**Hand-over after visit: jaw turnbuckle for fence and mast stays**

The customer puts up fences, railings, greenhouses and light masts. They need a jaw turnbuckle: a tension link with a fork at each end, shortened by turning its middle part. It tightens wire rope and tie rods in a straight pull. It is not for lifting. Volume is 50,000 a year.

**What it joins.** Rope thimbles and anchor lugs, up to 18 mm thick, with 13 mm holes. A thimble with its rope takes up to 30 mm behind the pin. Fitters change these ends on site with ordinary spanners.

**Load.** The ropes are rated at 1.3 t, so 12.7 kN in line. Samples will be pulled to 25 kN. Afterwards the link must still turn freely and its pins must be straight.

**Adjustment**
- At least 100 mm of take-up, with 100 mm done in no more than 30 turns.
- The rope must not be twisted.
- Fitters carry a 12 mm round steel bar and pull on it 200 mm from the link's axis. Reaching 5 kN in the line should take no more than 100 N.
- The setting must hold when the bar is taken away.
- A fitter must see at a glance how much adjustment is left before the link comes apart.

**Size and mass.** No more than 420 mm overall when fully closed, because short bays leave no more room. No more than 1.5 kg, since people carry several up a mast.

**Environment.** Outdoors, inland, in country air. After five years it must still turn with the same bar.

**Price.** The customer compares on price. We should aim for a factory cost of 7 euros complete. They accept a plain finish, but not loose parts that need special tools.

---

**What the stay asks of the link**

The line pulls 12.7 kN in service and 25 kN on test. Every piece from one pin to the other carries all of it. Forged bends and roots see several times the mean stress, so I hold the mean in the forgings to about a quarter of yield. The other hard case is the pin, which is bent across the fork.

**1. Two opposite threads, turned by the body**

A right-hand thread at one end and a left-hand thread at the other draw both jaws in together, and neither jaw has to turn. With a 2 mm pitch the length changes 4 mm a turn, so 100 mm takes 25 turns. One thread and a swivel would take 50 turns at that pitch, and the swivel needs a bearing that carries the full pull.

**2. M16 is the size that fits between strength and effort**

- M16 x 2 has a stress area of 157 mm²: 12,700 / 157 = 81 MPa. Normalised C45 yields at about 340 MPa, so this meets my quarter.
- M14 has 115 mm² and carries 110 MPa, which does not.
- M20 x 2.5 needs about 100 N on the bar at 5 kN, with nothing in hand. Its thicker shanks alone add 0.19 kg to a 1.3 kg link, before the bosses grow.

For M16 with oiled threads (friction 0.15), each end takes 5,000 N x 7.35 mm x tan(2.5° + 9.8°) = 8 N m. Both take 16 N m, or 80 N at 200 mm. The lead angle of 2.5° is well under the friction angle of 9.8°, so the threads hold a steady pull without a lock.

**3. An open frame, so the fitter sees the shank tips**

A closed tube would hide the threads, hold water and need a cross hole for the bar. Two rails with a window between them show both tips and let the bar through. The rule on site is simple: stop letting out when a tip reaches the window's end.

Each millimetre of window adds a millimetre to the closed length. Everything else takes 262 mm, so the window may be 100 to 158 mm long. I make it 117 mm, which gives a body of 170 mm with a 26.5 mm boss at each end. With a tip level with the window's end, 22 mm of full thread still engages, after the tip's 3 mm rounding and the countersink. A standard M16 nut is 14.8 mm high.

The window is 21 mm wide, which clears the 16 mm shank by 2.5 mm a side. Each rail is 11.5 x 13 mm at the parting plane, about 128 mm² after draft and rounding. The mean stress is 12,700 / 256 = 50 MPa.

**4. A fork shaped around the thimble**

The gap is 20 mm for an 18 mm end. The bolt centre is 44 mm from the fork's bottom, which leaves over 37 mm behind a 12.7 mm bolt. The bottom is round, but an 18 mm thick square end still has 32 mm there.

The arms are 10.5 x 14 mm at the parting plane, about 136 mm² each, and carry 47 MPa. They grow into 27 mm round ears, because the 13 mm holes remove section there. Through the holes about 117 mm² an ear remains, at 54 MPa. I estimate local peaks of about 210 MPa in the fork and at the rail roots. That is too near the yield of mild steel, so the forgings are C45.

**5. A pin that bends before it shears**

The 13 mm holes take an M12 thread at most, but the plain shank can be thicker than its thread. I make it 12.7 mm, in 13 mm ear holes. Shear is only 12,700 / (2 x 127) = 50 MPa. Bending decides, over 29.5 mm between ear centres and with a section modulus of 201 mm³:

| End fitting | At 12.7 kN | At 25 kN |
|---|---|---|
| 18 mm thick | 324 MPa | 637 MPa |
| Narrow ring at mid-gap | 466 MPa | 917 MPa |

Class 8.8 yields at about 640 MPa: on test the thick lug would use up all of that, and a narrow ring would bend the pin. Class 10.9 yields at 940 MPa, and the worst case is 25,000 x 29.5 / 4 / 201 = 917 MPa. A 12 mm shank has only 169.6 mm³, so the narrow ring would take it to 1,087 MPa and bend it.

A stock M12 x 55 bolt has 30 mm of thread, which would start inside the gap and thin the pin where it bends. An M12 x 65 avoids most of this but sticks out 11 mm past the nut. Neither has the thicker shank. I therefore make a bolt with a 12.7 mm plain shank and only 22.5 mm of thread. The thread starts 4.5 mm inside the nut-side ear, so the nut can seat and more than 4.5 mm of that ear still bear on plain shank.

**6. Forging, because bar would be mostly chips**

A 44 x 28 x 170 mm block for the body weighs 1.64 kg, more than the whole link. At 50,000 bodies and 100,000 jaws a year, dies pay for themselves, and the cost aim settles it.

- **Body:** drop forged, normalised and descaled, then faced, drilled and tapped. It parts in one plane through both rails, with 5° draft. The window's ends slope 14°, since the long forging shrinks onto the die there. The bosses are forged solid, with stock to face off.
- **Jaws:** one forging serves both hands; only the thread differs. A centre hole in the tip steadies the long shank while it is threaded. A plain length of 15.5 mm diameter gives the thread room to run out.
- **Cross bolts:** cold headed from 23MnB4, thread rolled, hardened, plated and baked.
- **Finish:** 8 µm of zinc. It shifts each thread's pitch diameter by 4 x 8 = 32 µm, which a 6G/6g fit can absorb. A 50 µm hot-dip coat would shift each by 0.2 mm. Stainless steel costs several times as much per kilogram and loses on price.

**7. Bought parts**

Two ISO 7040 M12 self-locking nuts with a nylon ring, zinc plated, 18 mm across flats. A plain nut could work loose on a stay that vibrates, and the bolt could then slide out. The nylon ring makes the nut 14.9 mm high where a plain one has 10.8 mm, so the bolt is 57 mm long and reaches 3 mm past it.

**Putting it together**

1. Gauge the plated threads, sort the jaws by hand and oil the shanks.
2. Screw the right-hand jaw into its boss, then the left-hand jaw into the other.
3. Push a bolt through each fork and run on its nut with a spanner until it meets the ear, and a sixth of a turn more. That closes the fork by 1.75 / 6 = 0.3 mm and keeps the nut snug.
4. Spin the body through its travel and pack the link nearly closed, with 9 mm between the tips.

On site, the fitter first sets both tips level with the window's ends. If the jaws stay as packed, one tip reaches its limit 9 mm early and the take-up is 108 mm. The bar works over only 108 - 12 = 96 mm of that, which is too little, so this step can't be skipped.

**Check against the brief**

| Target | Verdict |
|---|---|
| 12.7 kN in line | Bolt met by calculation: 466 MPa at worst, against 940 MPa. Forgings not shown yet: 81 MPa mean at most and peaks of about 210 MPa, against 340 MPa, leave out the bending from the nut's sixth of a turn |
| 25 kN sample pull | To be tested: small spots in the forgings pass yield and bed in, and a narrow ring takes the bolt to 917 MPa, only 2% under yield |
| 100 mm take-up | Met: 117 mm with the jaws set evenly |
| 100 mm in 30 turns | Met: 25 |
| Rope not twisted | Met only while the rope-side fork is held: its thread drags on it with 8 N m at 5 kN. What the fitter holds it with has to be settled before release |
| 100 N on the bar at 5 kN | 80 N calculated; to be tested, since dry threads may exceed it. Missed over the last 12 mm of closing, where the tips leave no room for the bar; with the jaws set evenly, the other 117 - 12 = 105 mm cover the 100 mm asked |
| Setting holds | Met under steady pull; to be tested under vibration |
| Adjustment visible | Met: both tips show in the window |
| 18 mm ends, 13 mm holes, 30 mm behind the pin | Met by size: 20 mm gap, 12.7 mm bolt, at least 32 mm; the bolt's fit in the customer's holes is to be tested |
| Ordinary spanners | Met: 16 and 18 mm |
| 420 mm closed | Met: 379 mm |
| 1.5 kg | Met: 1.3 kg |
| Turns after five years outdoors | To be tested; 8 µm is a thin coat, chosen for the threads and the price |
| 7 euros | Not costed, so quotes for every piece and step must be added up before release; served by forging, one jaw die for both hands, carbon steel and stock nuts |

**What can still drop a mast or bend a pin or fork**

These three also hold up the release:
- Missed: nothing stops the jaws from screwing right out, and the visible tips are the only warning. Each shank needs a positive stop, in a window lengthened to keep the take-up, and the model that follows has none. How the stop bears on the boss has to be worked out. 100 N on the bar makes 20 N m, which one thread can turn into 20,000 / (7.35 x tan 12.3°) = 12,500 N on the stop. The window leaves it only 2.5 mm a side beyond the shank, and the boss face it meets slopes 14°.
- To be tested: the cross bolt. Under a narrow ring at 25 kN it is only 2% under yield, and it has just 0.3 mm of play in the customer's ends, so both its strength and its fit need samples.
- Open: the nut's grip on the fork. Tightening a nut much past the sixth of a turn bends the fork shut. Even that sixth bends each arm 0.15 mm, roughly 250 MPa if it is taken as a 44 mm cantilever. This has to be worked out together with the line pull, and the nut needs a positive stop, which isn't in the model yet.

Trade-offs I accept:
- The cross bolt is special. A stock M12 x 65 of class 10.9 can replace a lost one in ends at least 8 mm thick, but sticks out 11 mm past the nut.
- The nylon ring grips less with each change of ends. A nut that spins on by hand must be replaced.

design.py (build123d, millimetres) builds the pieces and their assembly, and ends with product, the parts list, where each made piece names the folder of its shop programs. Its other words: bodies: what moves as one, the first standing still; joints: a tree, each at 0 in the pose drawn; stops: copies that meet at the end of a range; order: each copy with the way it comes from, and how far; show: about six seconds of the product at work; stands: false if it is held, hung or bolted down; mounted: what a wall, door or bench holds; comes_out: pulls right out; carries: the load of its use; yearly: how many are made in a year; spec: the ratings, loads, sizes and flows of such a product.

FILE: design.py
"""Jaw-and-jaw turnbuckle M16 with an open forged body, working load 1.3 t."""
from functools import cache
from math import radians, tan

from build123d import *


# The forgings lie along Y and part in the plane z = 0
DRAFT = 5
THREAD_D, PITCH = 16, 2  # ISO metric M16, one right-hand and one left-hand

# Body
BODY_L, BODY_W = 170, 44
BOSS_D, BOSS_EDGE_R = 28, 3
BOSS_STOCK = 1.5  # faced off each end
COUNTERSINK_D = 17
WINDOW_L, WINDOW_W, WINDOW_DRAFT = 117, 21, 14
BOSS_L = (BODY_L - WINDOW_L) / 2
RAIL_L, RAIL_H = 143, 13
RAIL_END_R, RAIL_EDGE_R, RAIL_BLEND_R = 8.5, 4.5, 3

# Jaw, measured from the tip of its shank
THREAD_L, SHANK_L, TIP_R = 100, 107, 3
PLAIN_D, PLAIN_RAMP_L = 15.5, 1  # between thread and neck
CENTRE_D, CENTRE_ANGLE = 4, 60  # centre hole in the tip, for the tailstock
CENTRE_DEPTH = CENTRE_D / 2 / tan(radians(CENTRE_ANGLE / 2))
BOLT_Y = 176
FORK_W, GAP, FORK_DEPTH = 41, 20, 44
ARM_H, ARM_EDGE_R, GAP_EDGE_R = 14, 2, 1.5
EAR_D, EAR_RAMP, EAR_BLEND_R = 27, 28, 15
NECK_D = 17
THROAT = [  # the neck flows into the fork: y, width, height, edge radius
    (116, NECK_D, NECK_D, 8.2),
    (120, 19, 16.5, 8),
    (124, 24.5, 15.5, 7),
    (128, 31.5, 14.5, 6),
    (132, 36.5, ARM_H, 5),
    (136, 39.5, ARM_H, 3.5),
    (140, 40.7, ARM_H, 2.5),
    (144, FORK_W, ARM_H, ARM_EDGE_R),
]
HOLE_D = 13
HOLE_COUNTERSINK_D = 14.5  # leads the bolt in and clears the radius under its head
SEAT_D, GRIP = 28, 39  # each ear's whole outer face is spot-faced flat for head or nut; the width over them

# Cross bolt with a small head, and its ISO 7040 self-locking nut
BOLT_D, BOLT_PITCH = 12, 1.75  # ISO metric M12
PIN_D = 12.7  # the plain shank is thicker than the thread: at 12 a narrow ring would bend it at 25 kN
BOLT_L, BOLT_TIP = 57, 1
RUN_OUT = 4.5  # the thread runs out inside the ear, so the nut seats on the ear and both ears bear on plain shank
BOLT_THREAD_L = BOLT_L - GRIP + RUN_OUT
HEAD_AF, HEAD_H = 16, 7
UNDER_HEAD_R = 0.6
NUT_AF, NUT_H = 18, 14.9  # run on to the ear and a sixth of a turn: the fork springs 0.3 against it and keeps it snug
NUT_HEX_H, NUT_COLLAR_D = 11, 16  # the round collar above the hexagon holds the nylon ring
HEX_CHAMFER = 30

# Setting: how far each shank's tip stands from the middle of the body
RIGHT_OUT, LEFT_OUT = 9, 0
NUT_TURN = 25
AXIS_Z = BOSS_D / 2


def above_parting(edges):
    return edges.filter_by(lambda edge: edge.position_at(0.5).Z > 0.01)


def forged_section(y, width, height, radius=0):
    """The upper half of a drafted section across Y."""
    with BuildSketch(Plane.XZ.offset(-y)) as section:
        Trapezoid(width, height / 2, 90 - DRAFT, align=(Align.CENTER, Align.MIN))
        if radius:
            fillet(section.vertices().group_by(Axis.Y)[-1], radius)
    return section.sketch


@cache
def body_forging():
    """Two solid bosses and two rails, with stock on the end faces."""
    with BuildPart() as boss:
        with BuildSketch(Plane.YZ):
            with Locations((WINDOW_L / 2, 0)):
                Trapezoid(BOSS_L + BOSS_STOCK, BOSS_D, 90 - WINDOW_DRAFT, 90 - DRAFT, align=Align.MIN)
        extrude(amount=BOSS_D, both=True)
        with BuildSketch(Plane.XZ):
            Circle(BOSS_D / 2)
        extrude(amount=-BODY_L, mode=Mode.INTERSECT)
        fillet(above_parting(boss.edges()), BOSS_EDGE_R)
    with BuildPart() as body:
        with BuildSketch():
            RectangleRounded(BODY_W, RAIL_L, RAIL_END_R)
        extrude(amount=RAIL_H / 2, taper=DRAFT)
        with BuildSketch():
            RectangleRounded(WINDOW_W, WINDOW_L + BOSS_EDGE_R, 1)  # its ends lie inside the bosses
        extrude(amount=RAIL_H / 2, taper=-DRAFT, mode=Mode.SUBTRACT)
        fillet(body.edges().group_by(Axis.Z)[-1], RAIL_EDGE_R)
        with PolarLocations(0, 2):
            add(boss.part)
        fillet(above_parting(body.edges(Select.NEW)), RAIL_BLEND_R)
        mirror(about=Plane.XY)
    return body.part


def make_body():
    """The right-hand thread is in the boss at -Y, the left-hand one at +Y."""
    with BuildPart() as body:
        add(body_forging())
        for end in (Plane.XZ.offset(BODY_L / 2), Plane.ZX.offset(BODY_L / 2)):
            split(bisect_by=end, keep=Keep.BOTTOM)
            with Locations(end):
                CounterSinkHole(THREAD_D / 2, COUNTERSINK_D / 2, BODY_L / 2, counter_sink_angle=90)
    return body.part


@cache
def fork_forging():
    """Neck, throat, arms and ears of a jaw."""
    arm_y = THROAT[-1][0]
    with BuildPart() as fork:
        with BuildSketch(Plane.YZ):
            with BuildLine():
                ear_top = Vector(BOLT_Y, 0) + Vector(0, EAR_D / 2).rotate(Axis.Z, EAR_RAMP)
                ramp_foot = (ear_top.X - (ear_top.Y - ARM_H / 2) / tan(radians(EAR_RAMP)), ARM_H / 2)
                FilletPolyline((arm_y, ARM_H / 2), ramp_foot, ear_top, radius=EAR_BLEND_R)
                CenterArc((BOLT_Y, 0), EAR_D / 2, 0, 90 + EAR_RAMP)
                Polyline((BOLT_Y + EAR_D / 2, 0), (arm_y, 0), (arm_y, ARM_H / 2))
            make_face()
        extrude(amount=FORK_W, both=True)
        extrude(forged_section(arm_y, FORK_W, 2 * EAR_D), BOLT_Y, dir=(0, 1, 0), mode=Mode.INTERSECT)
        outer_edges = above_parting(fork.edges()).filter_by(lambda edge: edge.center().Y > arm_y + 1 and abs(edge.center().X) > GAP / 2)
        fillet(outer_edges, ARM_EDGE_R)
        loft([forged_section(*row) for row in THROAT])
        extrude(forged_section(*THROAT[0]), THROAT[0][0] - SHANK_L, dir=(0, -1, 0))
        with BuildSketch():
            with Locations((0, BOLT_Y - FORK_DEPTH)):
                SlotOverall(2 * FORK_DEPTH, GAP, rotation=90, align=(Align.MIN, Align.CENTER))
        extrude(amount=EAR_D, taper=-DRAFT, mode=Mode.SUBTRACT)
        fillet(above_parting(fork.edges(Select.NEW)), GAP_EDGE_R)
        mirror(about=Plane.XY)
    return fork.part


def make_jaw():
    """One shape for both hands of thread."""
    with BuildPart() as jaw:
        add(fork_forging())
        with BuildSketch():
            Polygon((0, 0), (THREAD_D / 2, 0), (THREAD_D / 2, THREAD_L), (PLAIN_D / 2, THREAD_L + PLAIN_RAMP_L),
                    (PLAIN_D / 2, SHANK_L), (0, SHANK_L), align=None)
        revolve(axis=Axis.Y)
        fillet(jaw.edges().sort_by(Axis.Y)[0], TIP_R)
        with Locations(Plane.ZX):
            Cone(CENTRE_D / 2, 0, CENTRE_DEPTH, align=(Align.CENTER, Align.CENTER, Align.MIN), mode=Mode.SUBTRACT)
        for side in (1, -1):
            seat = Plane((side * GRIP / 2, BOLT_Y, 0), z_dir=(side, 0, 0))
            with BuildSketch(seat):
                Circle(SEAT_D / 2)
            extrude(amount=GAP, mode=Mode.SUBTRACT)
            with Locations(seat):
                CounterSinkHole(HOLE_D / 2, HOLE_COUNTERSINK_D / 2, GRIP / 2, counter_sink_angle=90)
    return jaw.part


def hexagon(across_flats, height, both_ends):
    """A hexagon standing on z = 0, its corners chamfered."""
    flat = across_flats / 2
    drop = flat * tan(radians(HEX_CHAMFER))
    with BuildPart() as prism:
        with BuildSketch():
            RegularPolygon(flat, 6, major_radius=False)
        extrude(amount=height)
        with BuildSketch(Plane.XZ):
            Polygon((flat, height), (2 * flat, height - drop), (2 * flat, height), align=None)
            if both_ends:
                Polygon((flat, 0), (2 * flat, 0), (2 * flat, drop), align=None)
        revolve(axis=Axis.Z, mode=Mode.SUBTRACT)
    return prism.part


def make_cross_bolt():
    with BuildPart() as bolt:
        add(hexagon(HEAD_AF, HEAD_H, both_ends=False))
        thread_end = BOLT_THREAD_L - BOLT_L
        with BuildSketch(Plane.XZ):
            Polygon((0, -BOLT_L), (BOLT_D / 2, -BOLT_L), (BOLT_D / 2, thread_end),
                    (PIN_D / 2, thread_end + (PIN_D - BOLT_D) / 2), (PIN_D / 2, 0), (0, 0), align=None)
        revolve(axis=Axis.Z)
        fillet(bolt.edges().filter_by(GeomType.CIRCLE).group_by(Axis.Z)[3], UNDER_HEAD_R)
        chamfer(bolt.edges().sort_by(Axis.Z)[0], BOLT_TIP)
    return bolt.part


def make_nut():
    with BuildPart() as nut:
        add(hexagon(NUT_AF, NUT_HEX_H, both_ends=True))
        with BuildSketch():
            Circle(NUT_COLLAR_D / 2)
        extrude(amount=NUT_H)
        Hole(BOLT_D / 2)
    return nut.part


if __name__ == "__main__":
    jaw, bolt, nut = make_jaw(), make_cross_bolt(), make_nut()
    middle = Pos(0, 0, AXIS_Z)
    right = middle * Rot(0, 0, 180) * Pos(0, RIGHT_OUT, 0)
    left = middle * Pos(0, LEFT_OUT, 0)
    head_seat = Pos(GRIP / 2, BOLT_Y, 0) * Rot(0, 90, 0)
    nut_seat = Pos(-GRIP / 2, BOLT_Y, 0) * Rot(0, -90, 0)
    assembly = Compound(children=[
        middle * make_body(),  # Body-1
        right * jaw,  # Right-hand jaw-1
        left * jaw,  # Left-hand jaw-1
        right * head_seat * bolt,  # Cross bolt-1
        left * head_seat * bolt,  # Cross bolt-2
        right * nut_seat * nut,  # Nut-1
        left * nut_seat * Rot(0, 0, NUT_TURN) * nut,  # Nut-2
    ])

PER_MM, NUT_PER_MM = 360 / PITCH, 360 / BOLT_PITCH  # degrees for a millimetre along the thread
TIP_GAP = RIGHT_OUT + LEFT_OUT
OPEN = (WINDOW_L / 2 - RIGHT_OUT) * PER_MM  # working limit: the right-hand tip is level with the window's end
OFF = BODY_L / 2 + PITCH  # a tip has left its boss
NUT_OFF = (BOLT_L - GRIP + 1) * NUT_PER_MM
WORKING_LOAD = 12700
FORGED = "steel C45"  # normalised: fork and rail roots bear 210 MPa at the working load, too much for mild steel


def thread(male, d, pitch, start, end):
    # Listed without its hand: the left-hand jaw and the boss at +Y are cut left-handed
    return {"male": male, "d": d, "pitch": pitch, "from": start, "to": end}


def bolt_joints(end, y, head):
    """The nut screws off, and then the bolt draws out toward its head."""
    at = [0, y, AXIS_Z]
    return [
        {"name": f"{end} bolt", "type": "slide", "on": f"{end} jaw", "moves": f"{end} bolt", "at": at, "axis": [head, 0, 0],
         "range": [0, BOLT_L + 1], "comes_out": True, "after": {f"{end} nut": NUT_OFF}},
        {"name": f"{end} nut", "type": "screw", "on": f"{end} bolt", "moves": f"{end} nut", "at": at, "axis": [-head, 0, 0],
         "pitch": BOLT_PITCH, "range": [0, NUT_OFF], "comes_out": True},
    ]


product = {
    "name": "Jaw-and-jaw turnbuckle M16",
    "yearly": 50000,
    "pieces": {
        "Body": {"folder": "body", "material": FORGED, "finish": "zinc steel",
                 "threads": [thread(False, THREAD_D, PITCH, [0, end * BODY_L / 2, 0], [0, end * WINDOW_L / 2, 0]) for end in (-1, 1)]},
        "Right-hand jaw": {"folder": "right_hand_jaw", "material": FORGED, "finish": "zinc steel",
                           "threads": [thread(True, THREAD_D, PITCH, [0, 0, 0], [0, THREAD_L, 0])]},
        "Left-hand jaw": {"folder": "left_hand_jaw", "material": FORGED, "finish": "zinc steel",
                          "threads": [thread(True, THREAD_D, PITCH, [0, 0, 0], [0, THREAD_L, 0])]},
        "Cross bolt": {"folder": "cross_bolt", "material": "bolt steel 23MnB4", "finish": "zinc steel",
                       "threads": [thread(True, BOLT_D, BOLT_PITCH, [0, 0, -BOLT_L], [0, 0, BOLT_THREAD_L - BOLT_L])]},
        "Nut": {"bought": "ISO7040 M12", "finish": "zinc steel"},
    },
    "bodies": {
        "right jaw": ["Right-hand jaw-1"], "right bolt": ["Cross bolt-1"], "right nut": ["Nut-1"],
        "body": ["Body-1"],
        "left jaw": ["Left-hand jaw-1"], "left bolt": ["Cross bolt-2"], "left nut": ["Nut-2"],
    },
    # Turning the body works both threads at once, 4 mm a turn, while rope and anchor keep the jaws from turning; listed singly
    # Inward each range ends tip to tip; with the other jaw backed out, a shank goes 6 mm (left) or 15 mm (right) further, to its thread's end
    "joints": [
        {"name": "right thread", "type": "screw", "on": "right jaw", "moves": "body", "at": [0, -BODY_L / 2, AXIS_Z], "axis": [0, 1, 0],
         "pitch": PITCH, "range": [-TIP_GAP * PER_MM, (OFF - RIGHT_OUT) * PER_MM], "comes_out": True},
        {"name": "left thread", "type": "screw", "on": "body", "moves": "left jaw", "at": [0, BODY_L / 2, AXIS_Z], "axis": [0, 1, 0],
         "pitch": -PITCH, "range": [-(OFF - LEFT_OUT) * PER_MM, TIP_GAP * PER_MM], "comes_out": True},
        *bolt_joints("right", -BOLT_Y - RIGHT_OUT, -1),
        *bolt_joints("left", BOLT_Y + LEFT_OUT, 1),
    ],
    "stops": [
        {"joint": "right thread", "at": -TIP_GAP * PER_MM, "between": ["Right-hand jaw-1", "Left-hand jaw-1"]},
        {"joint": "left thread", "at": TIP_GAP * PER_MM, "between": ["Right-hand jaw-1", "Left-hand jaw-1"]},
        {"joint": "right nut", "at": 0, "between": ["Nut-1", "Right-hand jaw-1"]},
        {"joint": "left nut", "at": 0, "between": ["Nut-2", "Left-hand jaw-1"]},
    ],
    "order": [  # jaws and nuts are screwed along these straight moves
        {"put": ["Body-1"]},
        {"put": ["Right-hand jaw-1"], "from": [0, -1, 0], "travel": BODY_L / 2},
        {"put": ["Left-hand jaw-1"], "from": [0, 1, 0], "travel": BODY_L / 2 + 5},
        {"put": ["Cross bolt-1"], "from": [-1, 0, 0], "travel": BOLT_L + 5},
        {"put": ["Nut-1"], "from": [1, 0, 0], "travel": 20},
        {"put": ["Cross bolt-2"], "from": [1, 0, 0], "travel": BOLT_L + 5},
        {"put": ["Nut-2"], "from": [-1, 0, 0], "travel": 20},
    ],
    "show": [
        {"move": {"right thread": OPEN, "left thread": -OPEN}, "seconds": 3},
        {"move": {"right thread": 0, "left thread": 0}, "seconds": 3},
    ],
    "carries": [{"on": ["Cross bolt-2"], "newtons": WORKING_LOAD, "way": [0, 1, 0]}],
    "spec": {
        "size": [2 * BOLT_Y + EAR_D + TIP_GAP, None, BOSS_D],
        "grams": 1310,
        "loads": [{"on": "Cross bolt-2", "newtons": WORKING_LOAD, "way": [0, 1, 0], "at": [0, BOLT_Y + LEFT_OUT, AXIS_Z]}],
    },
    "stands": False,
    "mounted": ["Right-hand jaw-1"],  # the anchor's lug holds it by its cross bolt
}
